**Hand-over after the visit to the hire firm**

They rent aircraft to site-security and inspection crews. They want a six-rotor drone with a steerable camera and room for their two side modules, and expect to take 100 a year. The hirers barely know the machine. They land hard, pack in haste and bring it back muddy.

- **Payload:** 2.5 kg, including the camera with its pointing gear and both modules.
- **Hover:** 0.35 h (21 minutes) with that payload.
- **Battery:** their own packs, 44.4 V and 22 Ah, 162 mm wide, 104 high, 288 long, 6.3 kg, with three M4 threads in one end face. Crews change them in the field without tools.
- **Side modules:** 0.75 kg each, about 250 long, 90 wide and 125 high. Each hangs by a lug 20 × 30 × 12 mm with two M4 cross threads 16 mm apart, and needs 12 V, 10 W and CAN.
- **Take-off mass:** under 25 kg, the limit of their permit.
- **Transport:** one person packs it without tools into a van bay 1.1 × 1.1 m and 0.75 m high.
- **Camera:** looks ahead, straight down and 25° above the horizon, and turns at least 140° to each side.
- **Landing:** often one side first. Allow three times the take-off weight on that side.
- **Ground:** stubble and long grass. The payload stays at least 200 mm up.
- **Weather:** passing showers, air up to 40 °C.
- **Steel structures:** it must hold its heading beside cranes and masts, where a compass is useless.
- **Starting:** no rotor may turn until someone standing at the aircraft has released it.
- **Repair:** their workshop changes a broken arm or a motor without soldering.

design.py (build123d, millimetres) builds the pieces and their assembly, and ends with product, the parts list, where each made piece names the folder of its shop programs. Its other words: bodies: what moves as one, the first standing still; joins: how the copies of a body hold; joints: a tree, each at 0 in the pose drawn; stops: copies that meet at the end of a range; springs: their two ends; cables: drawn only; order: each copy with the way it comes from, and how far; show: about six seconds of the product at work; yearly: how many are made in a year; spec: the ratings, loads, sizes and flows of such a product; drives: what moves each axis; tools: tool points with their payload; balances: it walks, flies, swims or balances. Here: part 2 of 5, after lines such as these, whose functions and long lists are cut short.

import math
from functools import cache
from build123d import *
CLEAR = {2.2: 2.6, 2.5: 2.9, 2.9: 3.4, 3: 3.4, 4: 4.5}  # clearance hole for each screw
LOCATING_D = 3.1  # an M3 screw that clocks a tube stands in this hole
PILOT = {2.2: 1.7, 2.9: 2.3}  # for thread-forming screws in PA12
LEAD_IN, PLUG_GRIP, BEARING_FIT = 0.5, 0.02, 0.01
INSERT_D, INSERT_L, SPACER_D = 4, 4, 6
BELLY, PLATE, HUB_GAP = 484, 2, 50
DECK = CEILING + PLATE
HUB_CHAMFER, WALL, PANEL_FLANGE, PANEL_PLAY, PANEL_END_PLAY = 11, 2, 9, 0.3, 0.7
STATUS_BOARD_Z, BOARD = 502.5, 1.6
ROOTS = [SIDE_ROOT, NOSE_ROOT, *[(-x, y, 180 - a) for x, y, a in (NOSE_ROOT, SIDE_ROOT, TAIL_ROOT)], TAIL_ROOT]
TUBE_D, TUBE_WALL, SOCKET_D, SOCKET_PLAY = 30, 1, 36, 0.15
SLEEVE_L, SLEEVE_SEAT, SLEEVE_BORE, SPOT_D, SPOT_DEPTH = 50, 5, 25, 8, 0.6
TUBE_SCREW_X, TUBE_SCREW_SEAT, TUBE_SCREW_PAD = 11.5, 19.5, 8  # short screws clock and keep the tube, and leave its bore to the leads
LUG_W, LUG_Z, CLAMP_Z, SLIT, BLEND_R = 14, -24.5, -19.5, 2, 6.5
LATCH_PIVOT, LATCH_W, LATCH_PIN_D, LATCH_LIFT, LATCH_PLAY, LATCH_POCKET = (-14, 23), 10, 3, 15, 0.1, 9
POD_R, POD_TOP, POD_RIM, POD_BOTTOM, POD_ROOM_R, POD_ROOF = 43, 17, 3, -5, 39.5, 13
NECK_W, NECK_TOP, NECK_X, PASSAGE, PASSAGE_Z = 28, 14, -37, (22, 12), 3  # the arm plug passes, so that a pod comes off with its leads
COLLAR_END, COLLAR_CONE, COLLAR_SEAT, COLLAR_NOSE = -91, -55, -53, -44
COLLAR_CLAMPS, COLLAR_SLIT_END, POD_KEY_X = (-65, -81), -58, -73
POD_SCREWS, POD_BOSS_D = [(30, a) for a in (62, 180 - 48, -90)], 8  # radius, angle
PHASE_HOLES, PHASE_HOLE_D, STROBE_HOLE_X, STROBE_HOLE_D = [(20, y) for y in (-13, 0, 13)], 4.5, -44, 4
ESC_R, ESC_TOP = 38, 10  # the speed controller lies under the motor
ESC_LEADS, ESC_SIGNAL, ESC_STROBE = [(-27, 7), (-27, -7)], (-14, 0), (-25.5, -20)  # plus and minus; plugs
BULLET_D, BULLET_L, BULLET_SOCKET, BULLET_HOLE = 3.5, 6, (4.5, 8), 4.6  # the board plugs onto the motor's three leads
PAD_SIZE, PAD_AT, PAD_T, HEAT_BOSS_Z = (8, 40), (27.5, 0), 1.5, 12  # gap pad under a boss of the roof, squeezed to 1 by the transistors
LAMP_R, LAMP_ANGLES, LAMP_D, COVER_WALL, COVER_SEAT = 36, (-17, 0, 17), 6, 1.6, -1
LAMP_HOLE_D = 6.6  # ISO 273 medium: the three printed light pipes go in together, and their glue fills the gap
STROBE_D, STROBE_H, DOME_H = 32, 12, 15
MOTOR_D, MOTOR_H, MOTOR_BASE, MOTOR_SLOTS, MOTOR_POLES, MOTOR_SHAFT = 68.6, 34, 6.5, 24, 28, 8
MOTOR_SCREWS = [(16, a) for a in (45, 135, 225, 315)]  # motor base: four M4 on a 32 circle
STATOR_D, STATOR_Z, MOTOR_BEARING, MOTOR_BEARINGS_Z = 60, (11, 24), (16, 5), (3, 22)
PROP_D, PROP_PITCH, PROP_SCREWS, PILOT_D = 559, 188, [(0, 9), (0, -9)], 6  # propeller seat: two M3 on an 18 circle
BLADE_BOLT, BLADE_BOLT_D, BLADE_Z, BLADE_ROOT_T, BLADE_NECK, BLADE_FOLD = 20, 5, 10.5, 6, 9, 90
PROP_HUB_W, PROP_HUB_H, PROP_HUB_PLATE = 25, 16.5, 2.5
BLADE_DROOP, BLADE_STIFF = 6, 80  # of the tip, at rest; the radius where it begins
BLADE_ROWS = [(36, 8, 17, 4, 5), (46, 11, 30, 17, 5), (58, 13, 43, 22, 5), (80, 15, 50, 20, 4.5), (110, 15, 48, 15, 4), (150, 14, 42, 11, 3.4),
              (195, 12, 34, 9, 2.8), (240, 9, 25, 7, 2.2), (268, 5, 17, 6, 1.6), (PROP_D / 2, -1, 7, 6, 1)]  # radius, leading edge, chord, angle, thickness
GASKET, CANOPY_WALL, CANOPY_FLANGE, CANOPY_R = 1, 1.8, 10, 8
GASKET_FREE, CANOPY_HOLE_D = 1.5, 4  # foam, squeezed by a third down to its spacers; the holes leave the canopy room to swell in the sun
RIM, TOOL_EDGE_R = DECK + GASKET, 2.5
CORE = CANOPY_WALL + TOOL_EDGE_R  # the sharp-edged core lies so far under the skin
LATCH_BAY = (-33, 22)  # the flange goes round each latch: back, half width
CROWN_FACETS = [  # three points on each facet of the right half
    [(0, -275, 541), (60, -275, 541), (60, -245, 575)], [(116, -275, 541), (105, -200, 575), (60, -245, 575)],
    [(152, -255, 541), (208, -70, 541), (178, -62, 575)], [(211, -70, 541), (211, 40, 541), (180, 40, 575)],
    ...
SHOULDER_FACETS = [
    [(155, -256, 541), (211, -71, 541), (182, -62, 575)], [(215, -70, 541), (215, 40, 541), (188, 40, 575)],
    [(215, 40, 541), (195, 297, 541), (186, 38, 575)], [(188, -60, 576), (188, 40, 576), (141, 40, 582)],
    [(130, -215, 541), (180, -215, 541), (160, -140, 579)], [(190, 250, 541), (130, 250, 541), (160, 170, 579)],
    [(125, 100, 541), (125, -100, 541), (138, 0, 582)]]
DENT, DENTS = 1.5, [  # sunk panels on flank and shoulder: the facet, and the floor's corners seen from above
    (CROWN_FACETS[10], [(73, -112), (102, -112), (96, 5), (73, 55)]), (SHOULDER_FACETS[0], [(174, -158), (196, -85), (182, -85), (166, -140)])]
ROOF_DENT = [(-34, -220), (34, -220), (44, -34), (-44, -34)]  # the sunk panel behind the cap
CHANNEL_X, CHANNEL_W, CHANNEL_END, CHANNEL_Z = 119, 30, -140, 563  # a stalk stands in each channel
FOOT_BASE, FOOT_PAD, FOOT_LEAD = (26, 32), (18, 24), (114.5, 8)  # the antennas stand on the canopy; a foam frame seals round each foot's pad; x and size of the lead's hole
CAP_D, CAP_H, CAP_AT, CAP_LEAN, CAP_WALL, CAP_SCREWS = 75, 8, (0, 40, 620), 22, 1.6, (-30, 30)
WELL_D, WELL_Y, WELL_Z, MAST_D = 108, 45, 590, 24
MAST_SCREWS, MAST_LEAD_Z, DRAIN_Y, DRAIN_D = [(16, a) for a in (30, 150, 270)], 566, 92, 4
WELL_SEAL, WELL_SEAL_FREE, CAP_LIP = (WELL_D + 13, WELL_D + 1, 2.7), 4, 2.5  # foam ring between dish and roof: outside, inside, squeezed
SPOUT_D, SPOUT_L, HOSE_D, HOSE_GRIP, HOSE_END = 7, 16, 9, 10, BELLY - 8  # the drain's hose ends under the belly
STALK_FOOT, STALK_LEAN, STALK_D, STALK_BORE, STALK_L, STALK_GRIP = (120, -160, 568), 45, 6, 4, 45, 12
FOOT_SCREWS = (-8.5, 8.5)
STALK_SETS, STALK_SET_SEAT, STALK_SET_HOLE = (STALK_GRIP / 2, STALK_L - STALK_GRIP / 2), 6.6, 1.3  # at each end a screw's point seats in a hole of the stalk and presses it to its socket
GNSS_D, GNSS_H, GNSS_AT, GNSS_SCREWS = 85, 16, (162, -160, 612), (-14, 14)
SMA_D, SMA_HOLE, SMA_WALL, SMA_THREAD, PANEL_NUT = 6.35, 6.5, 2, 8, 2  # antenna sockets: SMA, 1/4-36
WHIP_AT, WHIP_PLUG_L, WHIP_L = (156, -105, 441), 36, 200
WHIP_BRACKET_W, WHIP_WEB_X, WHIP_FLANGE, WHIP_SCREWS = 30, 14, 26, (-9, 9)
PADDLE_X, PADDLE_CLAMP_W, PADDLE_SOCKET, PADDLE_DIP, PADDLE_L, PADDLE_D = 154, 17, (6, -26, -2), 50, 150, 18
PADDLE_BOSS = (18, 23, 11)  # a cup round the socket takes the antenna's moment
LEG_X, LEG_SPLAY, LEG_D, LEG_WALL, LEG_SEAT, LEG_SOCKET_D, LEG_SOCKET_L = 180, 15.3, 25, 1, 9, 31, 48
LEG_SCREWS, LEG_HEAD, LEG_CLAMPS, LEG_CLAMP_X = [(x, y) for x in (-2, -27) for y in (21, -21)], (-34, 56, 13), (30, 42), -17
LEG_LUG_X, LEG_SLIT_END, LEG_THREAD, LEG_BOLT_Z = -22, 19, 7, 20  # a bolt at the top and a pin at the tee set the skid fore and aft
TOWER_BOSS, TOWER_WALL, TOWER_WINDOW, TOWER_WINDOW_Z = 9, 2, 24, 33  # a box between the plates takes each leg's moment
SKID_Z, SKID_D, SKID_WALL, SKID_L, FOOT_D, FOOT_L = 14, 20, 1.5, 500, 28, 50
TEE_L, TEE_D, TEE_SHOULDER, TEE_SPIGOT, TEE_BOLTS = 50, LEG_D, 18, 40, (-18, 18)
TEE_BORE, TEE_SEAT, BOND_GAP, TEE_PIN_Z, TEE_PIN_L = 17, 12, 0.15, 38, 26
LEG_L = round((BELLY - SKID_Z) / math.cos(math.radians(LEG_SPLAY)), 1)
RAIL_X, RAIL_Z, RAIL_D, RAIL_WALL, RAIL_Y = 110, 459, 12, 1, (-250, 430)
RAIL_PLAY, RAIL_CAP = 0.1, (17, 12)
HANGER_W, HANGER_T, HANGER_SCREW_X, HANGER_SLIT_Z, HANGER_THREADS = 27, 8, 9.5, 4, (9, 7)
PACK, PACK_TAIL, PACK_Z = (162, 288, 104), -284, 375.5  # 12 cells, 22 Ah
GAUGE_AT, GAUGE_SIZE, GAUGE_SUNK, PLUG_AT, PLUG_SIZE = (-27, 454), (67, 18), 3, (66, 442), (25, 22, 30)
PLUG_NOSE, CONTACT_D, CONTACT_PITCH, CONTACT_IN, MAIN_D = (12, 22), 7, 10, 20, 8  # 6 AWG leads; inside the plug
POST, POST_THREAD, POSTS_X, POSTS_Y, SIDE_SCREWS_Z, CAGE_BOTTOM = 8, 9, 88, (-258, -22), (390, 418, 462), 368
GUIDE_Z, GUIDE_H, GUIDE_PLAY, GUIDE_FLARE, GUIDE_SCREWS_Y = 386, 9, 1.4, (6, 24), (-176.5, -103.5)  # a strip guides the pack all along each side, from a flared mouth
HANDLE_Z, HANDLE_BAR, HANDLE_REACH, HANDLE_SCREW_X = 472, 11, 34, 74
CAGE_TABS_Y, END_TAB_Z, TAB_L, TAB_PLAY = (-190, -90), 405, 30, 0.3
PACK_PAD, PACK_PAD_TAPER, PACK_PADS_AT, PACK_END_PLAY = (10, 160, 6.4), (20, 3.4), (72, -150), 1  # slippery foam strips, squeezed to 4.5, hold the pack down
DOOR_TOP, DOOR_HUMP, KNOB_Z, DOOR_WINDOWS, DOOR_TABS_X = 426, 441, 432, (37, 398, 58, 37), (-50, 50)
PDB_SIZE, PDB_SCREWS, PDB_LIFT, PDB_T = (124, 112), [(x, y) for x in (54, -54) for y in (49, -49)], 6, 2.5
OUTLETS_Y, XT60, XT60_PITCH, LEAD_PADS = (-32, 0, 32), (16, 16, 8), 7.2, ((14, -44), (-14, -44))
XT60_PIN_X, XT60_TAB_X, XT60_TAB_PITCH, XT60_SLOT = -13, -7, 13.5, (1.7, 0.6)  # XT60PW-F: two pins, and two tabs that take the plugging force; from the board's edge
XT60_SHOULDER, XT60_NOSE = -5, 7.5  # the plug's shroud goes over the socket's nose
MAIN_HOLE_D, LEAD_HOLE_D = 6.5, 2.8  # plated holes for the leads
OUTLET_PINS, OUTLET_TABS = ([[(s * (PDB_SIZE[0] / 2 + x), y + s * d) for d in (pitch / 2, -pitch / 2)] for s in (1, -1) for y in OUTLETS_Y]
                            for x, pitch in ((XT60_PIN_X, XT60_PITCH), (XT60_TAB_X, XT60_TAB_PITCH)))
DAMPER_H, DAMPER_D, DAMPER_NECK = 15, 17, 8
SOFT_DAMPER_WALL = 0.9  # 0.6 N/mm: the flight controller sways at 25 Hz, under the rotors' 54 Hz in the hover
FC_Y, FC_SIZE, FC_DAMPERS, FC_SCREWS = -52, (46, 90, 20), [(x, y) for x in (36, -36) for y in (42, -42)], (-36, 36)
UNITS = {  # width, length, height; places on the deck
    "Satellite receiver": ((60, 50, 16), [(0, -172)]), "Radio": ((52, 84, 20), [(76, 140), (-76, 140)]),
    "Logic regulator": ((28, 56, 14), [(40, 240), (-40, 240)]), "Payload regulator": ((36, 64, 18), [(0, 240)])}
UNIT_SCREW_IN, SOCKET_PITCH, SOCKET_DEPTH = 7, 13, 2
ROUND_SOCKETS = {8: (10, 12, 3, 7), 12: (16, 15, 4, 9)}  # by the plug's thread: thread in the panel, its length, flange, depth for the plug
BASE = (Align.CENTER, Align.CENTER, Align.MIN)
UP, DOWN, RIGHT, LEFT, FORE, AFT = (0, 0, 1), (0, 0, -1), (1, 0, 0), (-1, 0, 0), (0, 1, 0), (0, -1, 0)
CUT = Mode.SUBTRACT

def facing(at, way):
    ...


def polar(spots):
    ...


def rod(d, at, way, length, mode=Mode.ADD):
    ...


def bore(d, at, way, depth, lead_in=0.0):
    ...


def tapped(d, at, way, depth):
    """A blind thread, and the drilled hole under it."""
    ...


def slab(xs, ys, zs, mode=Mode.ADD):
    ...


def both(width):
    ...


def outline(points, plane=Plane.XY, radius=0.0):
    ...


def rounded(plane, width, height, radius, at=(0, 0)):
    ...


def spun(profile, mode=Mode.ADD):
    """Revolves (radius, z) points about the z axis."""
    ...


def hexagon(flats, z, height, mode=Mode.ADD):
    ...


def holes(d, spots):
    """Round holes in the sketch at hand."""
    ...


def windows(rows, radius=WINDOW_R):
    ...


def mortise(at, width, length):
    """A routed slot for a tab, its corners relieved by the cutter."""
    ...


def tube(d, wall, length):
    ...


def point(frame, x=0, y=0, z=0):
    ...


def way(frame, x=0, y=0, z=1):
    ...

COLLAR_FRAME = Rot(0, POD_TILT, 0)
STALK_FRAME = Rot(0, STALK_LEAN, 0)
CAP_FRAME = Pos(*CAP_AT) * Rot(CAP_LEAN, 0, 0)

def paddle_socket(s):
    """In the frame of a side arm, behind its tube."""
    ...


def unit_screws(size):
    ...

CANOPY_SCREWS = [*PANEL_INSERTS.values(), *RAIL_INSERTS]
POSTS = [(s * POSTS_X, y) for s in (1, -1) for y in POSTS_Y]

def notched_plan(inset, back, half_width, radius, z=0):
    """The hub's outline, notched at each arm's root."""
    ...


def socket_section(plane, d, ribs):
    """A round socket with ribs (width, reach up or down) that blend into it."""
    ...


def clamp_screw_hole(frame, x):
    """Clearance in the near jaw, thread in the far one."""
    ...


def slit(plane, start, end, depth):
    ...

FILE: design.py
# ================================================================ motor pod
@cache
def pod_casting(stock=0.0):
    """Saucer, neck and collar; stock is left on the faces that are machined."""
    top, r = POD_TOP + stock, SOCKET_D / 2
    with BuildPart() as part:
        with BuildSketch(Plane.XZ) as saucer:
            Polygon((0, POD_RIM), (POD_R, POD_RIM), (POD_R, POD_TOP - 4), (MOTOR_D / 2 + 1, POD_TOP), (MOTOR_D / 2 + 1 - stock, top), (0, top), align=None)
            fillet(saucer.vertices().sort_by_distance((POD_R, POD_TOP - 4, 0))[0], 5)
        revolve(axis=Axis.Z)
        extrude(rounded(Plane.YZ.offset(NECK_X), NECK_W, NECK_TOP - POD_BOTTOM, 5, (0, (NECK_TOP + POD_BOTTOM) / 2)), COLLAR_CONE - NECK_X + 1)
        with Locations(COLLAR_FRAME * facing((COLLAR_CONE, 0, 0), LEFT)):
            Cylinder(r, COLLAR_CONE - COLLAR_END, align=BASE)
            Cone(r - 8, r, COLLAR_NOSE - COLLAR_CONE, align=(Align.CENTER, Align.CENTER, Align.MAX))
        lug = [(COLLAR_END, -10), (COLLAR_END, LUG_Z), (COLLAR_SLIT_END, LUG_Z), (COLLAR_NOSE - 3, -10)]
        extrude(outline(lug, Plane(COLLAR_FRAME * Plane.XZ.location)), LUG_W / 2, both=True)
        fillet(part.edges(Select.NEW).filter_by(GeomType.LINE), 1)
        with Locations(COLLAR_FRAME * Pos(POD_KEY_X, 0, TUBE_SCREW_SEAT)):
            Cone(TUBE_SCREW_PAD / 2 + 2, TUBE_SCREW_PAD / 2, 4, align=(Align.CENTER, Align.CENTER, Align.MAX))
        bore(2 * POD_ROOM_R, (0, 0, POD_BOTTOM), UP, POD_ROOF - POD_BOTTOM)
        for spot in polar(POD_SCREWS):
            rod(POD_BOSS_D, (*spot, ESC_TOP), UP, POD_ROOF - ESC_TOP)
        fillet([edge for edge in part.edges().filter_by(GeomType.CIRCLE) if abs(edge.arc_center.Z - POD_ROOF) < 0.01 and edge.radius < POD_ROOM_R + 0.1], 0.8)
        extrude(rounded(Plane.XY.offset(HEAT_BOSS_Z), *PAD_SIZE, 2, PAD_AT), POD_ROOF - HEAT_BOSS_Z)
    return part.part


def passage(plane, more=0.0):
    with BuildSketch(plane) as slot:
        SlotOverall(PASSAGE[0] + 2 * more, PASSAGE[1] + 2 * more)
    return slot.sketch


@cache
def make_pod():
    with BuildPart() as part:
        add(pod_casting())
        outward = way(COLLAR_FRAME, 1, 0, 0)
        bore(TUBE_D + SOCKET_PLAY, point(COLLAR_FRAME, COLLAR_END), outward, COLLAR_SEAT - COLLAR_END, LEAD_IN)
        extrude(passage(Plane(COLLAR_FRAME * Plane.YZ.location * Pos(0, PASSAGE_Z, -POD_ROOM_R + 2))), -20, mode=CUT)
        bore(3, point(COLLAR_FRAME, POD_KEY_X), way(COLLAR_FRAME), TUBE_SCREW_SEAT)
        slit(Plane(COLLAR_FRAME * Pos(0, 0, LUG_Z)), COLLAR_END - 2, COLLAR_SLIT_END - 1, 11)
        for x in COLLAR_CLAMPS:
            clamp_screw_hole(COLLAR_FRAME, x)
        bore(STROBE_HOLE_D, point(COLLAR_FRAME, STROBE_HOLE_X), way(COLLAR_FRAME, z=-1), 20)  # drain, and the way for a strobe's lead
        for spots, d in ((polar(MOTOR_SCREWS), CLEAR[4]), (polar(POD_SCREWS), 3), (PHASE_HOLES, PHASE_HOLE_D)):
            for spot in spots:
                bore(d, (*spot, POD_TOP), DOWN, POD_TOP - ESC_TOP)
    return part.part


@cache
def make_pod_grommet():
    with BuildPart() as part:
        extrude(passage(Plane.XY, 0.2), -6)
        extrude(passage(Plane.XY, 2), 1.5)
        extrude(passage(Plane.XY, -0.8), 6, both=True, mode=CUT)
    return part.part


@cache
def make_phase_socket():  # its mouth is flush with the board
    with BuildPart() as part:
        rod(BULLET_SOCKET[0], (0, 0, 0), DOWN, BULLET_SOCKET[1])
        bore(BULLET_D, (0, 0, 0), DOWN, BULLET_L + 1, 0.3)
    return part.part


@cache
def make_phase_plug():  # it passes the pod's roof with its lead
    r, cup = BULLET_D / 2 + PLUG_GRIP, POD_ROOF - ESC_TOP - 1
    with BuildPart() as part:
        spun([(0, -BULLET_L), (r - LEAD_IN, -BULLET_L), (r, LEAD_IN - BULLET_L), (r, 0), (2, 0), (2, cup), (0, cup)])
    return part.part


@cache
def make_phase_sleeve():  # lines a motor lead's way through the pod's roof and the motor's base
    r, hollow, top = PHASE_HOLE_D / 2 + 0.1, PHASE_HOLE_D / 2 - 0.6, POD_TOP - POD_ROOF + MOTOR_BASE
    with BuildPart() as part:
        spun([(hollow, -1), (r + 0.8, -1), (r + 0.8, 0), (r, 0), (r, top), (hollow, top)])
    return part.part


LAMPS = polar([(LAMP_R, a) for a in LAMP_ANGLES])


def lamp_arc(z, width, beyond):
    with BuildSketch(Plane.XY.offset(z)) as band:
        span = LAMP_ANGLES[-1] + beyond
        with BuildLine() as path:
            CenterArc((0, 0), LAMP_R - 1, -span, 2 * span)
        SlotArc(path.edge(), width)
    return band.sketch


@cache
def make_pod_cover():
    floor, seat = POD_BOTTOM + COVER_WALL, ESC_TOP - BOARD
    lip, sill, notch = POD_ROOM_R - 0.3, POD_BOTTOM + 4.3, both(NECK_W + 0.6)
    with BuildPart() as part:
        spun([(0, POD_BOTTOM), (POD_R - 10, POD_BOTTOM), (POD_R - 4, POD_BOTTOM + 3), (POD_R - 0.5, POD_RIM - 1), (POD_R - 0.5, POD_RIM), (lip, POD_RIM), (lip, POD_RIM + 2),
              (lip - 1.2, POD_RIM + 2), (lip - 1.2, sill), (POD_R - 10.4, floor), (0, floor)])
        for x, y in polar(POD_SCREWS):
            rod(9, (x, y, POD_BOTTOM + 1), UP, COVER_SEAT - POD_BOTTOM + 0.6)
            rod(6.5, (x, y, COVER_SEAT), UP, seat - COVER_SEAT)
            bore(6.2, (x, y, POD_BOTTOM), UP, COVER_SEAT - POD_BOTTOM)
            bore(CLEAR[3], (x, y, POD_BOTTOM), UP, 20)
        extrude(lamp_arc(POD_BOTTOM + 3, 8, 4), POD_RIM - POD_BOTTOM - 3)
        extrude(lamp_arc(POD_RIM, 9.5, 4), 5, mode=CUT)
        for x, y in LAMPS:
            bore(LAMP_HOLE_D, (x, y, POD_BOTTOM), UP, 12)
        slab((-POD_R, NECK_X + 0.3), notch, (POD_BOTTOM, ESC_TOP), CUT)
        slab((-POD_R, NECK_X + 3), notch, (sill, ESC_TOP), CUT)  # the wall ends square on each side of the neck
    return part.part


@cache
def make_lens():
    """Three light pipes on a bar, under the lamps of the speed controller."""
    with BuildPart() as part:
        extrude(lamp_arc(POD_RIM, 8.4, 3), 1.5)
        for x, y in LAMPS:
            rod(LAMP_D, (x, y, POD_RIM), DOWN, 5)
            with Locations((x, y, POD_RIM - 5)):
                Sphere(LAMP_D / 2)
    return part.part


@cache
def make_speed_controller():
    with BuildPart() as part:
        with BuildSketch():
            Circle(ESC_R)
            holes(3.2, polar(POD_SCREWS))
            holes(LEAD_HOLE_D, ESC_LEADS)
            holes(BULLET_HOLE, PHASE_HOLES)
        extrude(amount=BOARD)
    return part.part


@cache
def make_gap_pad():
    with BuildPart() as part:
        extrude(rounded(Plane.XY, *PAD_SIZE, 2), PAD_T)
    return part.part


@cache
def make_strobe():
    with BuildPart() as part:
        r = STROBE_D / 2
        spun([(0, 0), (r, 0), (r, -STROBE_H), (5, -STROBE_H), (4, -STROBE_H - 7), (0, -STROBE_H - 7)])
    return part.part


@cache
def make_strobe_dome():
    with BuildPart() as part:
        rod(STROBE_D - 2, (0, 0, -STROBE_H), DOWN, DOME_H)
        fillet(part.edges().group_by(Axis.Z)[0], 5)
        bore(STROBE_D - 6, (0, 0, -STROBE_H), DOWN, DOME_H - 4)
    return part.part


# ================================================================ rotor motor and propeller, bought
@cache
def make_motor_base():
    r, seat = MOTOR_D / 2, MOTOR_BEARING[0] / 2
    low, high = MOTOR_BEARINGS_Z[0] + MOTOR_BEARING[1], MOTOR_BEARINGS_Z[1]
    top = high + MOTOR_BEARING[1]
    with BuildPart() as part:
        spun([(seat, 0), (r - 0.8, 0), (r - 0.8, MOTOR_BASE), (10, MOTOR_BASE), (10, top), (seat, top), (seat, high), (seat - 1, high), (seat - 1, low), (seat, low)])
        with Locations((0, 0, MOTOR_BASE - 1)), PolarLocations(r - 3, 8, 22.5):
            Box(16, 15, 3.5, mode=CUT)  # air inlets
        for spot in polar(MOTOR_SCREWS):
            bore(4, (*spot, 0), UP, MOTOR_BASE)
        for spot in PHASE_HOLES:
            bore(PHASE_HOLE_D, (*spot, 0), UP, MOTOR_BASE)
    return part.part


def wound_stator(d, hub_d, stack, slots, end_turns):
    with BuildPart() as part:
        with BuildSketch(Plane.XY.offset(stack[0])):
            Circle(d / 2)
            Circle(hub_d / 2, mode=CUT)
            with PolarLocations(d * 0.42, slots, 180 / slots):
                Rectangle(d * 0.22, d * 0.02, mode=CUT)
        extrude(amount=stack[1] - stack[0])
        with Locations((0, 0, sum(stack) / 2)), PolarLocations(d * 0.4, slots):
            Box(d * 0.15, d * 1.5 / slots, stack[1] - stack[0] + 2 * end_turns)
    return part.part


@cache
def make_motor_stator():
    return wound_stator(STATOR_D, 20, STATOR_Z, MOTOR_SLOTS, 3)


@cache
def make_motor_bearing():
    with BuildPart() as part:
        rod(MOTOR_BEARING[0], (0, 0, 0), UP, MOTOR_BEARING[1])
        bore(MOTOR_SHAFT + 0.04, (0, 0, 0), UP, MOTOR_BEARING[1])
    return part.part


@cache
def make_motor_bell():
    r, skirt, shaft, top = MOTOR_D / 2, MOTOR_BASE + 0.7, MOTOR_SHAFT / 2, MOTOR_H - 1
    low, high = MOTOR_BEARINGS_Z[0], MOTOR_BEARINGS_Z[1] + MOTOR_BEARING[1]
    with BuildPart() as part:
        spun([(0, 1), (5, 1), (5, low - 0.05), (shaft, low - 0.05), (shaft, high + 0.05), (5, high + 0.05), (5, high + 1), (13, high + 1), (15, top - 2.5), (r - 3, top - 2.5),
              (r - 1.5, top - 4), (r - 1.5, skirt), (r, skirt), (r, top - 3), (r - 2.5, top), (13, top), (13, MOTOR_H), (PILOT_D / 2, MOTOR_H), (PILOT_D / 2, MOTOR_H + 3.5),
              (PILOT_D / 2 - LEAD_IN, MOTOR_H + 4), (0, MOTOR_H + 4)])
        inner = STATOR_D / 2 + 0.4
        with Locations((0, 0, sum(STATOR_Z) / 2)), PolarLocations(inner + 1.4, MOTOR_POLES):
            Box(2.8, 5.4, STATOR_Z[1] - STATOR_Z[0] + 1)  # magnets
        with BuildSketch(Plane.XY.offset(top)):
            with PolarLocations(23, 6):
                RectangleRounded(12, 14, 4)
        extrude(amount=-3, mode=CUT)
        for spot in PROP_SCREWS:
            bore(3, (*spot, MOTOR_H), DOWN, 5.5)
    return part.part


@cache
def make_propeller_hub():
    low, high = BLADE_Z - BLADE_ROOT_T / 2, BLADE_Z + BLADE_ROOT_T / 2
    with BuildPart() as part:
        rod(30, (0, 0, 0), UP, low - 1)
        for z0, z1 in ((low - PROP_HUB_PLATE, low), (high, PROP_HUB_H)):
            extrude(rounded(Plane.XY.offset(z0), 2 * BLADE_BOLT + 20, PROP_HUB_W, 9), z1 - z0)
        slab(both(2 * (BLADE_BOLT - BLADE_NECK)), both(PROP_HUB_W), (low, high))  # the blades fold against this post
        for x in both(2 * BLADE_BOLT):
            rod(BLADE_BOLT_D, (x, 0, low), UP, BLADE_ROOT_T)
            rod(9, (x, 0, PROP_HUB_H), UP, 2)
            rod(8, (x, 0, low - PROP_HUB_PLATE), DOWN, 3)
        bore(PILOT_D + 0.05, (0, 0, 0), UP, PROP_HUB_H, LEAD_IN)
        for spot in PROP_SCREWS:
            bore(CLEAR[3], (*spot, 0), UP, PROP_HUB_H)
            bore(6, (*spot, PROP_HUB_H), DOWN, PROP_HUB_H - 15)
    return part.part


def aerofoil(radius, lead, chord, angle, thickness):
    droop = BLADE_DROOP * (max(radius - BLADE_STIFF, 0) / (PROP_D / 2 - BLADE_STIFF)) ** 2
    nose = Pos(radius - BLADE_BOLT, lead, (2.5 if radius > 40 else 0.5) - droop) * Rot(angle, 0, 0)
    stations = [(1, 0.06, -0.06), (0.7, 0.5, -0.1), (0.35, 0.68, -0.3), (0.1, 0.45, -0.32)]  # share of the chord, upper and lower side
    upper = [(0, -u * chord, v * thickness) for u, v, _ in stations]
    lower = [(0, -u * chord, v * thickness) for u, _, v in reversed(stations)]
    skin = Edge.make_spline([Vector(p) for p in (*upper, (0, 0, 0), *lower)], parameters=list(range(9)))
    return Wire([skin, Edge.make_line(lower[-1], upper[0])]).moved(nose)


@cache
def make_counterclockwise_blade():
    eye, neck = BLADE_NECK - 0.5, BLADE_ROWS[0][0] - BLADE_BOLT
    with BuildPart() as part:
        with BuildSketch(Plane.XY.offset(-BLADE_ROOT_T / 2)):
            Circle(eye)
            Polygon((0, -eye + 0.2), (4, -BLADE_NECK), (neck + 1.5, -BLADE_NECK), (neck + 1.5, BLADE_NECK), (4, BLADE_NECK), (0, eye - 0.2), align=None)
            Circle(BLADE_BOLT_D / 2 + 0.03, mode=CUT)
        extrude(amount=BLADE_ROOT_T)
        add(Solid.make_loft([aerofoil(*row) for row in BLADE_ROWS]))
    return part.part


@cache
def make_clockwise_blade():
    return mirror(make_counterclockwise_blade(), Plane.XZ)


# ================================================================ canopy, top cap, antennas
def facet_plane(facet, inside):
    a, b, c = map(Vector, facet)
    normal = (b - a).cross(c - a)
    return Plane(a, z_dir=normal * math.copysign(1, normal.dot(a - Vector(inside))))


def faceted(facets, inside, radius):
    """The convex body round a point inside the facets, its edges rounded."""
    with BuildPart() as core:
        slab(both(600), both(900), (RIM - 30, RIM + 110))
        for facet in facets:
            split(bisect_by=facet_plane(facet, inside).offset(-radius), keep=Keep.BOTTOM)
    return core.part.solid().offset_3d([], radius - CORE, kind=Kind.ARC)


def recess(back, half_width, floor, draft):
    """The core's room for a drafted recess, open upward and toward +x."""
    lean = math.tan(math.radians(draft))
    spreads = [(z, CORE / math.cos(math.radians(draft)) + (z - floor) * lean) for z in (floor - CORE, floor + 70)]
    with BuildPart() as part:
        loft([rounded(Plane.XY.offset(z), 160 + 2 * more, 2 * (half_width + more), 7 + more, (back + 80, 0)) for z, more in spreads])
    return part.part


def dent(facet, corners):
    floor = facet_plane(facet, (0, 0, RIM)).offset(-CORE - DENT)
    spots = [tuple(floor.to_local_coords(floor.intersect(Axis((x, y, 0), UP))))[:2] for x, y in corners]
    with BuildPart() as part:
        loft([outline(spots, floor, 5), offset(outline(spots, floor.offset(DENT + 0.5), 5), 2 * DENT + 1, mode=Mode.PRIVATE)])
    return part.part


@cache
def canopy_core():
    left = [[(-x, y, z) for x, y, z in facet] for facet in CROWN_FACETS if all(x for x, _, _ in facet)]
    shoulder = faceted(SHOULDER_FACETS, (170, 0, 550), CANOPY_R - 2)
    body = faceted(CROWN_FACETS + left, (0, 0, RIM), CANOPY_R) + shoulder + shoulder.mirror(Plane.YZ)
    bay = recess(LATCH_BAY[0] - 3, LATCH_BAY[1] + 3, RIM - 5, 12)
    channel = recess(0, CHANNEL_W / 2 + 2, CHANNEL_Z, 25)
    for x, y, heading in ROOTS:
        body -= Pos(x, y) * Rot(0, 0, heading) * bay
    for s in (1, -1):
        body -= Pos(s * CHANNEL_X, CHANNEL_END) * Rot(0, 0, -90) * channel
    for panel_floor in (dent(*row) for row in DENTS):
        body -= [panel_floor, panel_floor.mirror(Plane.YZ)]
    body -= dent(CROWN_FACETS[7], ROOF_DENT)
    return body.solid()


def canopy_tool():
    """The canopy's inside, over which the sheet is formed."""
    return canopy_core().offset_3d([], TOOL_EDGE_R, kind=Kind.ARC)


@cache
def make_canopy():
    inside, outside = canopy_tool(), canopy_core().offset_3d([], CORE, kind=Kind.ARC)
    with BuildPart() as part:
        add(outside)
        extrude(notched_plan(0.5, *LATCH_BAY, 5, RIM), CANOPY_WALL)
        add(inside, mode=CUT)
        split(bisect_by=Plane.XY.offset(RIM), keep=Keep.TOP)
        bore(WELL_D, (0, WELL_Y, WELL_Z), UP, 40)
        for s in (1, -1):
            bore(FOOT_LEAD[1], (s * FOOT_LEAD[0], STALK_FOOT[1], CHANNEL_Z), DOWN, CANOPY_WALL)
            for y in FOOT_SCREWS:
                bore(CANOPY_HOLE_D, (s * CHANNEL_X, STALK_FOOT[1] + y, CHANNEL_Z), DOWN, CANOPY_WALL)
        for spot in CANOPY_SCREWS:
            bore(CANOPY_HOLE_D, (*spot, RIM), UP, CANOPY_WALL)
    return part.part


@cache
def make_gasket():  # drawn as cut, before it is squeezed
    with BuildPart() as part:
        with BuildSketch():
            add(notched_plan(0.5, *LATCH_BAY, 5))
            add(notched_plan(CANOPY_FLANGE + 1, LATCH_BAY[0] - 7, LATCH_BAY[1] + 7, 10), mode=CUT)
            holes(SPACER_D, CANOPY_SCREWS)
        extrude(amount=GASKET_FREE)
    return part.part


@cache
def make_foot_seal():  # drawn as cut, before it is squeezed
    with BuildPart() as part:
        with BuildSketch():
            RectangleRounded(*FOOT_BASE, 5)
            RectangleRounded(*FOOT_PAD, 3, mode=CUT)
        extrude(amount=GASKET_FREE)
    return part.part


@cache
def make_foot_plate():  # spreads the foot's load under the canopy
    with BuildPart() as part:
        with BuildSketch():
            RectangleRounded(*FOOT_BASE, 5)
            holes(CLEAR[2.9], [(0, y) for y in FOOT_SCREWS])
            holes(FOOT_LEAD[1] + 2, [(FOOT_LEAD[0] - CHANNEL_X - 1, 0)])
        extrude(amount=PLATE)
    return part.part


ROOF = facet_plane(CROWN_FACETS[7], (0, 0, RIM))

WELL_SEAT = Plane(ROOF.offset(-CANOPY_WALL - WELL_SEAL[2]).intersect(Axis((0, WELL_Y, 0), UP)), RIGHT, ROOF.z_dir)


@cache
def make_well_seal():  # drawn as cut, before it is squeezed
    return ring(*WELL_SEAL[:2], WELL_SEAL_FREE)


@cache
def make_drain_hose():
    return ring(HOSE_D, SPOUT_D - 0.2, WELL_Z - SPOUT_L + HOSE_GRIP - HOSE_END)


@cache
def make_mast():
    """Carries the top cap. Its dish is sealed under the canopy's opening, and drains through a hose."""
    seat, down = point(CAP_FRAME, z=-CAP_H), way(CAP_FRAME, z=-1)
    lip = CAP_D - 2 * CAP_WALL - 1.2
    with BuildPart() as part:
        rod(WELL_D + 6, (0, WELL_Y, WELL_Z - WALL), UP, 30)
        split(bisect_by=WELL_SEAT, keep=Keep.BOTTOM)
        rod(WELL_SEAL[0], WELL_SEAT.origin, -WELL_SEAT.z_dir, WALL)
        bore(WELL_D + 1.5, (0, WELL_Y, WELL_Z), UP, 30)
        rod(CAP_D - 4, seat, down, 40)
        bore(CAP_D - 4 - 2 * CAP_WALL, point(CAP_FRAME, z=-CAP_H - WALL), down, 60)
        split(bisect_by=Plane.XY.offset(WELL_Z - WALL), keep=Keep.TOP)
        rod(MAST_D, (0, WELL_Y, DECK), UP, CAP_AT[2] - DECK)
        rod(44, (0, WELL_Y, DECK), UP, 8)
        rod(SPOUT_D, (0, DRAIN_Y, WELL_Z), DOWN, SPOUT_L)
        bore(DRAIN_D, (0, DRAIN_Y, WELL_Z), DOWN, SPOUT_L)
        bore(CAP_D, seat, way(CAP_FRAME), 30)
        rod(lip, seat, way(CAP_FRAME), CAP_LIP)
        bore(lip - 2.4, seat, way(CAP_FRAME), CAP_LIP)
        bore(MAST_D - 2 * CAP_WALL, (0, WELL_Y, DECK), UP, 100)
        bore(12, (0, WELL_Y, MAST_LEAD_Z), AFT, MAST_D)
        for x, y in polar(MAST_SCREWS):
            bore(PILOT[2.9], (x, WELL_Y + y, DECK), UP, 8)
        for x in CAP_SCREWS:
            bore(CLEAR[2.2], point(CAP_FRAME, x, 0, -CAP_H), down, WALL)
    return part.part


@cache
def make_top_cap():
    with BuildPart() as part:
        rod(CAP_D, (0, 0, 0), DOWN, CAP_H)
        fillet(part.edges().group_by(Axis.Z)[-1], 2)
        bore(CAP_D - 2 * CAP_WALL - 0.6, (0, 0, -CAP_WALL), DOWN, CAP_H)
        for x in CAP_SCREWS:
            rod(6, (x, 0, -CAP_WALL), DOWN, CAP_H - CAP_WALL)
            bore(PILOT[2.2], (x, 0, -CAP_H), UP, 6)
    return part.part


@cache
def make_compass():  # with the backup satellite receiver
    with BuildPart() as part:
        rod(48, (0, 0, 0), UP, 2)
        slab(both(25), both(25), (2, 6))
    return part.part


def stalk_socket(at, length):
    """A boss round the stalk, with a pad for its screw."""
    rod(STALK_D + 5, point(STALK_FRAME, z=at), way(STALK_FRAME), length)
    pad = STALK_SET_SEAT - 0.3  # the point tightens before the head
    rod(6, point(STALK_FRAME, 0, -pad, at + length / 2), FORE, 2 * pad)


FOOT_SEAT = (CHANNEL_X - STALK_FOOT[0], 0, CHANNEL_Z - STALK_FOOT[2])


@cache
def make_stalk_foot():
    x, _, seat = FOOT_SEAT
    with BuildPart() as part:
        extrude(rounded(Plane.XY.offset(seat), 14, FOOT_PAD[1], 3, (x, 0)), 8)
        chamfer(part.edges().group_by(Axis.Z)[-1], 1.5)
        extrude(rounded(Plane.XY.offset(seat), *FOOT_PAD, 3, (x, 0)), GASKET)
        extrude(rounded(Plane.XY.offset(seat + GASKET), *FOOT_BASE, 5, (x, 0)), WALL)
        stalk_socket(0, STALK_GRIP)
        bore(STALK_D + 0.2, point(STALK_FRAME, z=STALK_GRIP), way(STALK_FRAME, z=-1), STALK_GRIP, 0.3)
        bore(STALK_BORE + 0.6, (0, 0, 0), way(STALK_FRAME, z=-1), 20)
        bore(PILOT[2.2], point(STALK_FRAME, 0, -10, STALK_SETS[0]), FORE, 20)
        for y in FOOT_SCREWS:
            bore(PILOT[2.9], (x, y, seat), UP, 6.5)
    return part.part


@cache
def make_stalk():
    with BuildPart() as part:
        add(tube(STALK_D, (STALK_D - STALK_BORE) / 2, STALK_L))
        for x in STALK_SETS:
            bore(STALK_SET_HOLE, (x, STALK_D, 0), AFT, 2 * STALK_D)
    return part.part


@cache
def make_antenna_seat():
    x, z = GNSS_AT[0] - STALK_FOOT[0], GNSS_AT[2] - STALK_FOOT[2]
    start = STALK_L - STALK_GRIP
    with BuildPart() as part:
        rod(44, (x, 0, z), DOWN, 3)
        extrude(outline([(x - 20, z - 1), (x - 17, z - 17), (x - 9, z - 15), (x, z - 8), (x + 18, z - 3), (x + 18, z - 1)], Plane.XZ), 5, both=True)
        stalk_socket(start, STALK_GRIP)
        bore(STALK_D + 0.2, point(STALK_FRAME, z=start - 5), way(STALK_FRAME), STALK_GRIP + 5)
        bore(STALK_BORE + 0.6, point(STALK_FRAME, z=start), way(STALK_FRAME), 40)
        bore(PILOT[2.2], point(STALK_FRAME, 0, -10, STALK_SETS[1]), FORE, 20)
        for y in GNSS_SCREWS:
            bore(CLEAR[3], (x, y, z), DOWN, 3)
    return part.part


@cache
def make_satellite_antenna():
    r = GNSS_D / 2
    with BuildPart() as part:
        with BuildSketch(Plane.XZ):
            with BuildLine():
                Polyline((0, GNSS_H), (0, 0), (r - 12, 0), (r - 1, 3.5), (r, 6))
                Spline((r, 6), (r - 5, 11), (r - 16, GNSS_H - 1.2), (0, GNSS_H), tangents=((0, 1), (-1, 0)))
            make_face()
        revolve(axis=Axis.Z)
        for y in GNSS_SCREWS:
            bore(3, (0, y, 0), UP, 7)
    return part.part


@cache
def make_antenna_socket():
    """SMA bulkhead socket: it seats on z = 0, its thread points to +z."""
    with BuildPart() as part:
        hexagon(9, -2, 2)
        rod(4.5, (0, 0, -2), DOWN, 5)
        rod(SMA_D, (0, 0, 0), UP, SMA_WALL + SMA_THREAD)
    return part.part


@cache
def make_panel_nut(d):
    with BuildPart() as part:
        hexagon(round(d + 2), 0, PANEL_NUT)
        bore(d, (0, 0, 0), UP, PANEL_NUT)
    return part.part


@cache
def make_whip_plug():
    with BuildPart() as part:
        spun([(SMA_D / 2, 0), (5, 0), (5, 8), (4, 8), (4, 11), (6.5, 12), (6.5, 16), (8.5, 17), (8.5, WHIP_PLUG_L), (0, WHIP_PLUG_L), (0, 7), (SMA_D / 2, 7)])
        with Locations((0, 0, WHIP_PLUG_L - 9)), PolarLocations(8.7, 16):
            Box(1.2, 1.2, 14, mode=CUT)
    return part.part


@cache
def make_whip_antenna():
    end = WHIP_L - 2
    with BuildPart() as part:
        spun([(0, WHIP_PLUG_L), (9.5, WHIP_PLUG_L), (9.5, 84), (4.7, 122), (4.3, end), (0, end)])
        fillet(part.edges().group_by(Axis.Z)[-1], 2.5)
    return part.part


@cache
def make_whip_bracket():
    """A channel of sheet; its origin is the socket's seat."""
    t, top, web = SMA_WALL, BELLY - WHIP_AT[2], WHIP_WEB_X
    with BuildPart() as part:
        with BuildSketch(Plane.XZ) as section:
            Polygon((web - WHIP_FLANGE, -t), (web + t, -t), (web + t, top), (web - WHIP_FLANGE, top), (web - WHIP_FLANGE, top - t), (web, top - t), (web, 0), (web - WHIP_FLANGE, 0), align=None)
            fillet(section.vertices().group_by(Axis.X)[-1], 2 * t)
            fillet([v for v in section.vertices() if abs(v.X - web) < 0.01], t)
        extrude(amount=WHIP_BRACKET_W / 2, both=True)
        bore(SMA_HOLE, (0, 0, 0), DOWN, t)
        for y in WHIP_SCREWS:
            bore(CLEAR[3], (0, y, top), DOWN, t)
    return part.part


@cache
def make_paddle_antenna():
    with BuildPart() as part:
        r = PADDLE_D / 2
        spun([(SMA_D / 2, 0), (4.7, 0), (4.7, 26), (r - 1.5, 28), (r, 32), (r, PADDLE_L - SMA_WALL - PANEL_NUT), (0, PADDLE_L - SMA_WALL - PANEL_NUT), (0, 7), (SMA_D / 2, 7)])
        fillet(part.edges().group_by(Axis.Z)[-1], r - 0.5)
    return part.part


PADDLE_CLAMP_SCREW = (0, 21, 5)  # x along the tube, y, height of the head's seat


@cache
def make_right_antenna_clamp():
    socket = Pos(-PADDLE_X, 0, 0) * paddle_socket(1)
    with BuildPart() as part:
        rod(SOCKET_D, (-PADDLE_CLAMP_W / 2, 0, 0), RIGHT, PADDLE_CLAMP_W)
        slab(both(10), (10, 25), (-9, PADDLE_CLAMP_SCREW[2]))
        extrude(rounded(Plane(socket * Pos(0, 0, SMA_WALL)), *PADDLE_BOSS[:2], 5, (0, 3)), -PADDLE_BOSS[2])
        with BuildSketch(Plane(socket)):
            RegularPolygon(9.4 / 2, 6, major_radius=False)  # keeps the socket from turning
        extrude(amount=-PADDLE_BOSS[2], mode=CUT)
        bore(TUBE_D + 0.2, (-20, 0, 0), RIGHT, 40)
        slab(both(20), (10, 30), both(1.6), CUT)
        bore(SMA_HOLE, point(socket), way(socket), SMA_WALL)
        bore(CLEAR[2.9], PADDLE_CLAMP_SCREW, DOWN, 5)
        bore(PILOT[2.9], PADDLE_CLAMP_SCREW, DOWN, 14)
    return part.part


@cache
def make_left_antenna_clamp():
    return mirror(make_right_antenna_clamp(), Plane.XZ)


# ================================================================ landing gear
LEG_TOP = Rot(0, LEG_SPLAY, 0)  # the belly, seen from the leg


@cache
def make_leg_bracket():
    """z runs up the leg; the head is cut off at the belly's slant."""
    inner, width, depth = LEG_HEAD
    r = LEG_SOCKET_D / 2
    with BuildPart() as part:
        extrude(rounded(Plane.XY.offset(-depth), r - inner, width, 8, ((r + inner) / 2, 0)), 2 * depth)
        extrude(socket_section(Plane((0, 0, 0), FORE, UP), LEG_SOCKET_D, [(LUG_W, -LEG_LUG_X)]), -LEG_SOCKET_L)
        split(bisect_by=Plane(LEG_TOP), keep=Keep.BOTTOM)
        bore(LEG_D + SOCKET_PLAY, (0, 0, -LEG_SOCKET_L), UP, LEG_SOCKET_L - LEG_SEAT, LEAD_IN)
        slit(Plane((LEG_LUG_X, 0, 0), DOWN, RIGHT), LEG_SLIT_END, LEG_SOCKET_L + 2, 11)
        for z in LEG_CLAMPS:
            clamp_screw_hole(leg_clamp(z), 0)
        for x, y in LEG_SCREWS:
            tapped(4, point(LEG_TOP, x, y), way(LEG_TOP, z=-1), LEG_THREAD)
        bore(LOCATING_D, (0, r, -LEG_BOLT_Z), AFT, 2 * r)
        for s in (1, -1):
            bore(SPOT_D, (0, s * (r - SPOT_DEPTH), -LEG_BOLT_Z), (0, s, 0), 2)
    return part.part


def leg_clamp(z):
    return Pos(LEG_CLAMP_X - CLAMP_Z, 0, -z) * Rot(0, 90, 0)


@cache
def make_strut():
    with BuildPart() as part:
        add(tube(LEG_D, LEG_WALL, LEG_L - LEG_SEAT - TEE_SHOULDER))
        bore(LOCATING_D, (LEG_BOLT_Z - LEG_SEAT, LEG_D, 0), AFT, 2 * LEG_D)
        bore(LATCH_PIN_D, (LEG_L - LEG_SEAT - TEE_PIN_Z, 0, LEG_D), DOWN, 2 * LEG_D)
    return part.part


@cache
def make_leg_tower():
    """Ties both plates together over a leg's bracket; the side arm's cables pass its windows."""
    (x0, y0), (x1, y1) = min(LEG_SCREWS), max(LEG_SCREWS)
    width, length, rim = x1 - x0, y1 - y0, TOWER_BOSS - 2 * TOWER_WALL
    with BuildPart() as part:
        with BuildSketch():
            with Locations(((x0 + x1) / 2, 0)):
                RectangleRounded(width + TOWER_BOSS, length + TOWER_BOSS, TOWER_BOSS / 2)
                RectangleRounded(width + rim, length - TOWER_BOSS, 4.5, mode=CUT)
                RectangleRounded(width - TOWER_BOSS, length + rim, 4.5, mode=CUT)
            holes(CLEAR[4], LEG_SCREWS)
        extrude(amount=HUB_GAP)
        bore(TOWER_WINDOW, (x1 + TOWER_BOSS, 0, TOWER_WINDOW_Z), LEFT, width + 2 * TOWER_BOSS)
    return part.part


@cache
def make_tee():
    """y runs along the skid, z up the leg; the spigot is bonded into the strut."""
    r, spigot, top = TEE_D / 2, LEG_D / 2 - LEG_WALL - BOND_GAP, TEE_SHOULDER + TEE_SPIGOT
    with BuildPart() as part:
        with BuildSketch(Plane.XZ):
            Circle(r)
            with Locations((0, r / 2)):
                Rectangle(TEE_D, r)
        extrude(amount=TEE_L / 2, both=True)
        spun([(0, r), (r - 0.2, r), (r - 0.2, TEE_SHOULDER), (spigot, TEE_SHOULDER), (spigot, top - LEAD_IN), (spigot - LEAD_IN, top), (0, top)])
        bore(TEE_BORE, (0, 0, top), DOWN, TEE_SPIGOT)
        bore(LATCH_PIN_D, (-TEE_D, 0, TEE_PIN_Z), RIGHT, 2 * TEE_D)
        bore(SKID_D + SOCKET_PLAY, (0, TEE_L / 2, 0), AFT, TEE_L, LEAD_IN)
        for y in TEE_BOLTS:
            bore(CLEAR[3], (-TEE_D, y, 0), RIGHT, 2 * TEE_D)
            for s in (1, -1):
                bore(SPOT_D, (s * TEE_SEAT, y, 0), (s, 0, 0), 2)
    return part.part


@cache
def make_skid():
    with BuildPart() as part:
        add(tube(SKID_D, SKID_WALL, SKID_L))
        for y in TEE_BOLTS:
            bore(CLEAR[3], (SKID_L / 2 + y, SKID_D, 0), AFT, 2 * SKID_D)
    return part.part


@cache
def make_foot():
    with BuildPart() as part:
        rod(FOOT_D, (0, 0, 5), DOWN, FOOT_L)
        fillet(part.edges().group_by(Axis.Z)[-1], 6)
        bore(SKID_D - 0.6, (0, 0, 0), DOWN, FOOT_L)
    return part.part


# ================================================================ rails and battery cage
@cache
def make_rail():
    return tube(RAIL_D, RAIL_WALL, RAIL_Y[1] - RAIL_Y[0])


@cache
def make_rail_cap():
    with BuildPart() as part:
        rod(RAIL_CAP[0], (0, 0, 2), DOWN, RAIL_CAP[1])
        fillet(part.edges().group_by(Axis.Z)[-1], 2)
        bore(RAIL_D - 0.4, (0, 0, 0), DOWN, RAIL_CAP[1])
    return part.part


@cache
def make_hanger():
    """The rail runs along z. The longer screw crosses the slit and squeezes the rail."""
    r, rise = HANGER_W / 2, BELLY - RAIL_Z
    with BuildPart() as part:
        with BuildSketch():
            Circle(r)
            with Locations((0, rise / 2)):
                Rectangle(HANGER_W, rise)
            Circle((RAIL_D + RAIL_PLAY) / 2, mode=CUT)
            with Locations((r / 2 + 1, HANGER_SLIT_Z)):
                Rectangle(r, SLIT, mode=CUT)
            windows([(0, rise - 9, 9, 11)], 3.5)
        extrude(amount=HANGER_T / 2, both=True)
        tapped(3, (-HANGER_SCREW_X, rise, 0), AFT, HANGER_THREADS[0])
        bore(CLEAR[3], (HANGER_SCREW_X, rise, 0), AFT, rise - HANGER_SLIT_Z)
        tapped(3, (HANGER_SCREW_X, HANGER_SLIT_Z - SLIT / 2, 0), AFT, HANGER_THREADS[1])
    return part.part


CAGE_FLOOR = PACK_Z - PLATE
CAGE_SIDE = POSTS_X + POST / 2
CAGE_Y = (PACK_TAIL - 9, PACK_TAIL + PACK[1] + 10)
END_Y = PACK_TAIL + PACK[1] + PACK_END_PLAY
PACK_THREADS = [(0, KNOB_Z), *[(x, HANDLE_Z) for x in both(2 * HANDLE_SCREW_X)]]


@cache
def make_cage_post():
    length = BELLY - PACK_Z
    with BuildPart() as part:
        slab(both(POST), both(POST), (0, length))
        tapped(4, (0, 0, 0), UP, POST_THREAD)
        tapped(4, (0, 0, length), DOWN, POST_THREAD)
        for z in SIDE_SCREWS_Z:
            bore(3, (POST / 2, 0, z - PACK_Z), LEFT, POST)
    return part.part


@cache
def make_cage_floor():
    middle, length = sum(CAGE_Y) / 2, CAGE_Y[1] - CAGE_Y[0]
    with BuildPart() as part:
        with BuildSketch() as plan:
            with Locations((0, middle)):
                RectangleRounded(2 * CAGE_SIDE - 0.2, length, 2)
            with Locations(*[(0, y) for y in CAGE_TABS_Y]):
                Rectangle(2 * (CAGE_SIDE + PLATE), TAB_L)
            windows([(x, middle + y, 58, 110) for x in (-37, 37) for y in (-66, 66)])
            holes(CLEAR[4], POSTS)
            with Locations(*[(x, PACK_TAIL - PLATE / 2) for x in DOOR_TABS_X]):
                Rectangle(TAB_L + 2 * TAB_PLAY, PLATE + 2 * TAB_PLAY, mode=CUT)
        extrude(amount=PLATE)
    return part.part


@cache
def make_cage_side():
    """Drawn flat: x along the aircraft, y up."""
    top = BELLY - 3
    with BuildPart() as part:
        with BuildSketch():
            with Locations((sum(CAGE_Y) / 2 + 2, (top + CAGE_BOTTOM) / 2)):
                RectangleRounded(CAGE_Y[1] - CAGE_Y[0] - 4, top - CAGE_BOTTOM, 3)
            windows([(y, 428, 62, 74) for y in (-213, -140, -67)], 10)
            holes(CLEAR[3], [(y, z) for y in POSTS_Y for z in SIDE_SCREWS_Z] + [(y, GUIDE_Z) for y in GUIDE_SCREWS_Y])
            for y in CAGE_TABS_Y:
                mortise((y, CAGE_FLOOR + PLATE / 2), TAB_L, PLATE)
            mortise((END_Y + PLATE / 2, END_TAB_Z), PLATE, TAB_L)
        extrude(amount=PLATE / 2, both=True)
    return part.part


@cache
def make_pack_guide():
    """Lies on the right wall, z across its height; it passes inside the posts."""
    face, (flare, lead), mouth, end = PACK[0] / 2 + GUIDE_PLAY, GUIDE_FLARE, CAGE_Y[0] + 4, END_Y - 1
    stations = sorted((*POSTS_Y, *GUIDE_SCREWS_Y))
    with BuildPart() as part:
        extrude(outline([(face + flare, mouth), (CAGE_SIDE, mouth), (CAGE_SIDE, end), (face, end), (face, mouth + lead)]), GUIDE_H / 2, both=True)
        for y in POSTS_Y:
            slab((POSTS_X - POST / 2, CAGE_SIDE), [y + d for d in both(POST + 2 * TAB_PLAY)], both(GUIDE_H), CUT)
        for a, b in zip(stations, stations[1:]):
            slab((face + WALL, CAGE_SIDE), (a + 8, b - 8), both(GUIDE_H - 3), CUT)
        for y in GUIDE_SCREWS_Y:
            bore(PILOT[2.9], (CAGE_SIDE, y, 0), LEFT, 8.2)
    return part.part


@cache
def make_battery_handle():
    """z points away from the pack's end."""
    half = HANDLE_SCREW_X + HANDLE_BAR / 2
    with BuildPart() as part:
        extrude(rounded(Plane.XY, 2 * half, HANDLE_BAR, 3), HANDLE_REACH)
        chamfer(part.edges().group_by(Axis.Z)[-1], 1)
        extrude(rounded(Plane.XZ, 2 * (half - HANDLE_BAR), 2 * (HANDLE_REACH - 10), 6), HANDLE_BAR, both=True, mode=CUT)
        for x in both(2 * HANDLE_SCREW_X):
            bore(CLEAR[4], (x, 0, 0), UP, HANDLE_REACH)
    return part.part


@cache
def make_cage_end():
    with BuildPart() as part:
        with BuildSketch():
            RectangleRounded(2 * CAGE_SIDE - 0.2, 2 * (END_TAB_Z - PACK_Z), 2)
            Rectangle(2 * (CAGE_SIDE + PLATE), TAB_L)
            holes(2.2, [(s * (CAGE_SIDE + 0.6), d * (TAB_L / 2 + 0.7)) for s in (1, -1) for d in (1, -1)])
            windows([(x, 0, 64, 34) for x in (-40, 40)], 10)
        extrude(amount=PLATE)
    return part.part


@cache
def make_battery_door():
    """Its tabs drop into the cage's floor, and the thumb screw ties it to the battery."""
    half, (x, z, width, height) = PACK[0] / 2, DOOR_WINDOWS
    with BuildPart() as part:
        with BuildSketch() as face:
            Polygon((-half, PACK_Z), (half, PACK_Z), (half, DOOR_TOP), (38, DOOR_TOP), (0, DOOR_HUMP + 2), (-38, DOOR_TOP), (-half, DOOR_TOP), align=None)
            fillet([v for v in face.vertices() if abs(v.X) < 40], 20)
            with Locations(*[(u, (PACK_Z + CAGE_BOTTOM) / 2) for u in DOOR_TABS_X]):
                Rectangle(TAB_L, PACK_Z - CAGE_BOTTOM)
            holes(2.2, [(u + d * (TAB_L / 2 + 0.7), PACK_Z - 0.7) for u in DOOR_TABS_X for d in (1, -1)])
            windows([(s * x, z + 1.5, width, height - 3) for s in (1, -1)], 8)
            holes(CLEAR[4], [(0, KNOB_Z)])
        extrude(amount=PLATE)
    return part.part


@cache
def make_thumb_screw():
    with BuildPart() as part:
        spun([(0, -8), (1.6, -8), (2, -7.6), (2, 0), (4, 0), (4, 6), (8, 6), (8, 9), (7.5, 9.5), (0, 9.5)])
        with Locations((0, 0, 8)), PolarLocations(8.2, 18):
            Cylinder(0.6, 4, mode=CUT)
    return part.part


@cache
def make_battery():
    width, length, height = PACK
    with BuildPart() as part:
        extrude(rounded(Plane.XZ.offset(-PACK_TAIL), width, height, 6, (0, PACK_Z + height / 2)), -length)
        extrude(rounded(Plane.XZ.offset(-PACK_TAIL), *GAUGE_SIZE, 6, GAUGE_AT), -GAUGE_SUNK, mode=CUT)
        for z in range(20, height - 10, 16):
            for s in (1, -1):
                bore(3, (s * (width / 2 + 0.5), PACK_TAIL + 14, PACK_Z + z), FORE, length - 28)  # grooves in the case
        slab([PLUG_AT[0] + d for d in both(PLUG_NOSE[0])], (PACK_TAIL, PACK_TAIL + 10), [PLUG_AT[1] + d for d in both(PLUG_NOSE[1])], CUT)
        for z in both(CONTACT_PITCH):
            bore(CONTACT_D, (PLUG_AT[0], PACK_TAIL, PLUG_AT[1] + z), FORE, CONTACT_IN)
        for x, z in PACK_THREADS:
            bore(4, (x, PACK_TAIL, z), FORE, 9)
    return part.part


@cache
def make_battery_pad():  # drawn as sold, before it is squeezed
    (width, length, height), (run, rise) = PACK_PAD, PACK_PAD_TAPER
    half = [(length / 2, 0), (length / 2, rise - height), (length / 2 - run, -height)]
    with BuildPart() as part:
        extrude(outline(half + [(-y, z) for y, z in reversed(half)], Plane.YZ), width / 2, both=True)
    return part.part


@cache
def make_battery_gauge():
    with BuildPart() as part:
        extrude(rounded(Plane.XY, *GAUGE_SIZE, 6), 1.6)
        rod(11, (-20, 0, 1.6), UP, 1.2)
        for x in range(-6, 30, 10):
            extrude(rounded(Plane.XY.offset(1.6), 3.5, 8, 1.2, (x, 0)), 0.6)
    return part.part


@cache
def make_battery_plug():
    width, depth, height = PLUG_SIZE
    with BuildPart() as part:
        extrude(rounded(Plane.XY, width, height, 3), depth)
        chamfer(part.edges().group_by(Axis.Z)[-1], 1.2)
        slab(both(PLUG_NOSE[0] + 2 * PLUG_GRIP), both(PLUG_NOSE[1] + 2 * PLUG_GRIP), (-9, 0))
        for y in both(CONTACT_PITCH):
            bore(CONTACT_D, (0, y, -9), UP, 9 + depth - 5)
            bore(MAIN_D, (0, y, depth / 2), RIGHT, width)
    return part.part


@cache
def make_battery_contact():
    with BuildPart() as part:
        rod(CONTACT_D, (0, 0, -CONTACT_IN), UP, CONTACT_IN + PLUG_SIZE[1] - 5)
        chamfer(part.edges().group_by(Axis.Z)[0], LEAD_IN)
    return part.part


# ================================================================ electronics
@cache
def make_distribution_board():
    with BuildPart() as part:
        with BuildSketch():
            RectangleRounded(*PDB_SIZE, 5)
            holes(3.2, PDB_SCREWS)
            holes(MAIN_HOLE_D, LEAD_PADS)
            holes(LEAD_HOLE_D, [pin for pins in OUTLET_PINS for pin in pins])
            with Locations(*[tab for tabs in OUTLET_TABS for tab in tabs]):
                SlotOverall(*XT60_SLOT, mode=CUT)
        extrude(amount=PDB_T)
    return part.part


@cache
def make_spacer(height):
    return ring(SPACER_D, 3.2, height)


def keyed(width, height):
    """The XT60's outline, with its two bevelled corners on the minus side."""
    w, h = width / 2, height / 2
    return [(w, h), (2 - w, h), (-w, h - 2), (-w, 2 - h), (2 - w, -h), (w, -h)]


XT60_FACE = Plane((XT60_SHOULDER, 0, XT60[2] / 2), FORE, RIGHT)


@cache
def make_arm_socket():
    length, width, height = XT60
    with BuildPart() as part:
        extrude(outline(keyed(width, height), XT60_FACE), -length - XT60_SHOULDER)
        extrude(outline(keyed(width - 2, height - 2), XT60_FACE), XT60_NOSE)
        for s in (1, -1):
            rod(LEAD_HOLE_D - 0.3, (XT60_PIN_X, s * XT60_PITCH / 2, 1), DOWN, PDB_T + 2)
            with Locations((XT60_TAB_X, s * XT60_TAB_PITCH / 2, 1)):
                Box(1, 0.3, PDB_T + 2, align=(Align.CENTER, Align.CENTER, Align.MAX))
    return part.part


@cache
def make_arm_plug():
    length, width, height = XT60
    with BuildPart() as part:
        extrude(outline(keyed(width, height), XT60_FACE), length)
        extrude(outline(keyed(width - 2 - 2 * PLUG_GRIP, height - 2 - 2 * PLUG_GRIP), XT60_FACE), XT60_NOSE + 0.5, mode=CUT)
    return part.part


def cased_unit(size, screws):
    """A cased board with cooling ribs on top and sockets in its sides and ends."""
    width, length, height = size
    with BuildPart() as part:
        extrude(rounded(Plane.XY, width, length, 3), height)
        chamfer(part.edges().group_by(Axis.Z)[-1], 1)
        with Locations((0, 0, height)), GridLocations(6, 1, width // 6 - 1, 1):
            Box(2.5, length - 14, 3, mode=CUT)
        with Locations((0, 0, height / 2)), GridLocations(width, SOCKET_PITCH, 2, length // SOCKET_PITCH - 1):
            Box(2 * SOCKET_DEPTH, 10, 5, mode=CUT)
        with Locations((0, 0, height / 2)), GridLocations(1, length, 1, 2):
            Box(width - 10, 2 * SOCKET_DEPTH, 5, mode=CUT)
        for spot in screws:
            bore(3, (*spot, 0), UP, 7)
    return part.part


@cache
def make_unit(name):
    size = UNITS[name][0]
    return cased_unit(size, unit_screws(size))


@cache
def make_flight_controller():
    return cased_unit(FC_SIZE, [(0, y) for y in FC_SCREWS])


@cache
def make_controller_tray():
    with BuildPart() as part:
        with BuildSketch():
            RectangleRounded(2 * FC_DAMPERS[0][0] + 18, 2 * FC_DAMPERS[0][1] + 18, 9)
            windows([(s * 46, 0, 42, 56) for s in (1, -1)], 8)
            holes(DAMPER_NECK, FC_DAMPERS)
            holes(CLEAR[3], [(0, y) for y in FC_SCREWS])
        extrude(amount=PLATE)
    return part.part


@cache
def make_damper():
    neck, r, h = DAMPER_NECK / 2, DAMPER_D / 2, DAMPER_H
    half = [(2.5, -PLATE - 2), (neck, -PLATE - 2), (neck + 1, -PLATE), (neck, -PLATE), (neck, 0), (r - 2.5, 0), (r - 2.5, 1.5), (r - 0.7, 4), (r, h / 2 - 1)]
    with BuildPart() as part:
        spun(half + [(x, h - z) for x, z in reversed(half)])
        with Locations((0, 0, h / 2)):
            Sphere(r - 2.5, mode=CUT)
    return part.part


@cache
def make_controller_damper():  # a thin-walled ball of soft silicone
    neck, r, h = DAMPER_NECK / 2, DAMPER_D / 2, DAMPER_H
    half = [(2.5, -PLATE - 2), (neck, -PLATE - 2), (neck + 1, -PLATE), (neck, -PLATE), (neck, 0), (neck + 1, 0), (neck + 1, 2.5), (r - 1.5, 4), (r, h / 2 - 1)]
    hollow = [(2.5, 2.5 + SOFT_DAMPER_WALL), (neck + 0.8, 2.5 + SOFT_DAMPER_WALL), (r - 2.1, 3.8 + SOFT_DAMPER_WALL), (r - SOFT_DAMPER_WALL, h / 2 - 0.8)]
    with BuildPart() as part:
        spun(half + [(x, h - z) for x, z in reversed(half)] + [(x, h - z) for x, z in hollow] + hollow[::-1])
    return part.part


@cache
def make_round_socket(size):  # IEC 61076-2 A-coded panel socket: it seats on z = 0, its thread points to -z
    thread_d, length, flange, depth = ROUND_SOCKETS[size]
    with BuildPart() as part:
        hexagon(thread_d + 3, 0, flange)
        rod(thread_d, (0, 0, 0), DOWN, length)
        bore(size, (0, 0, flange), DOWN, depth)
    return part.part
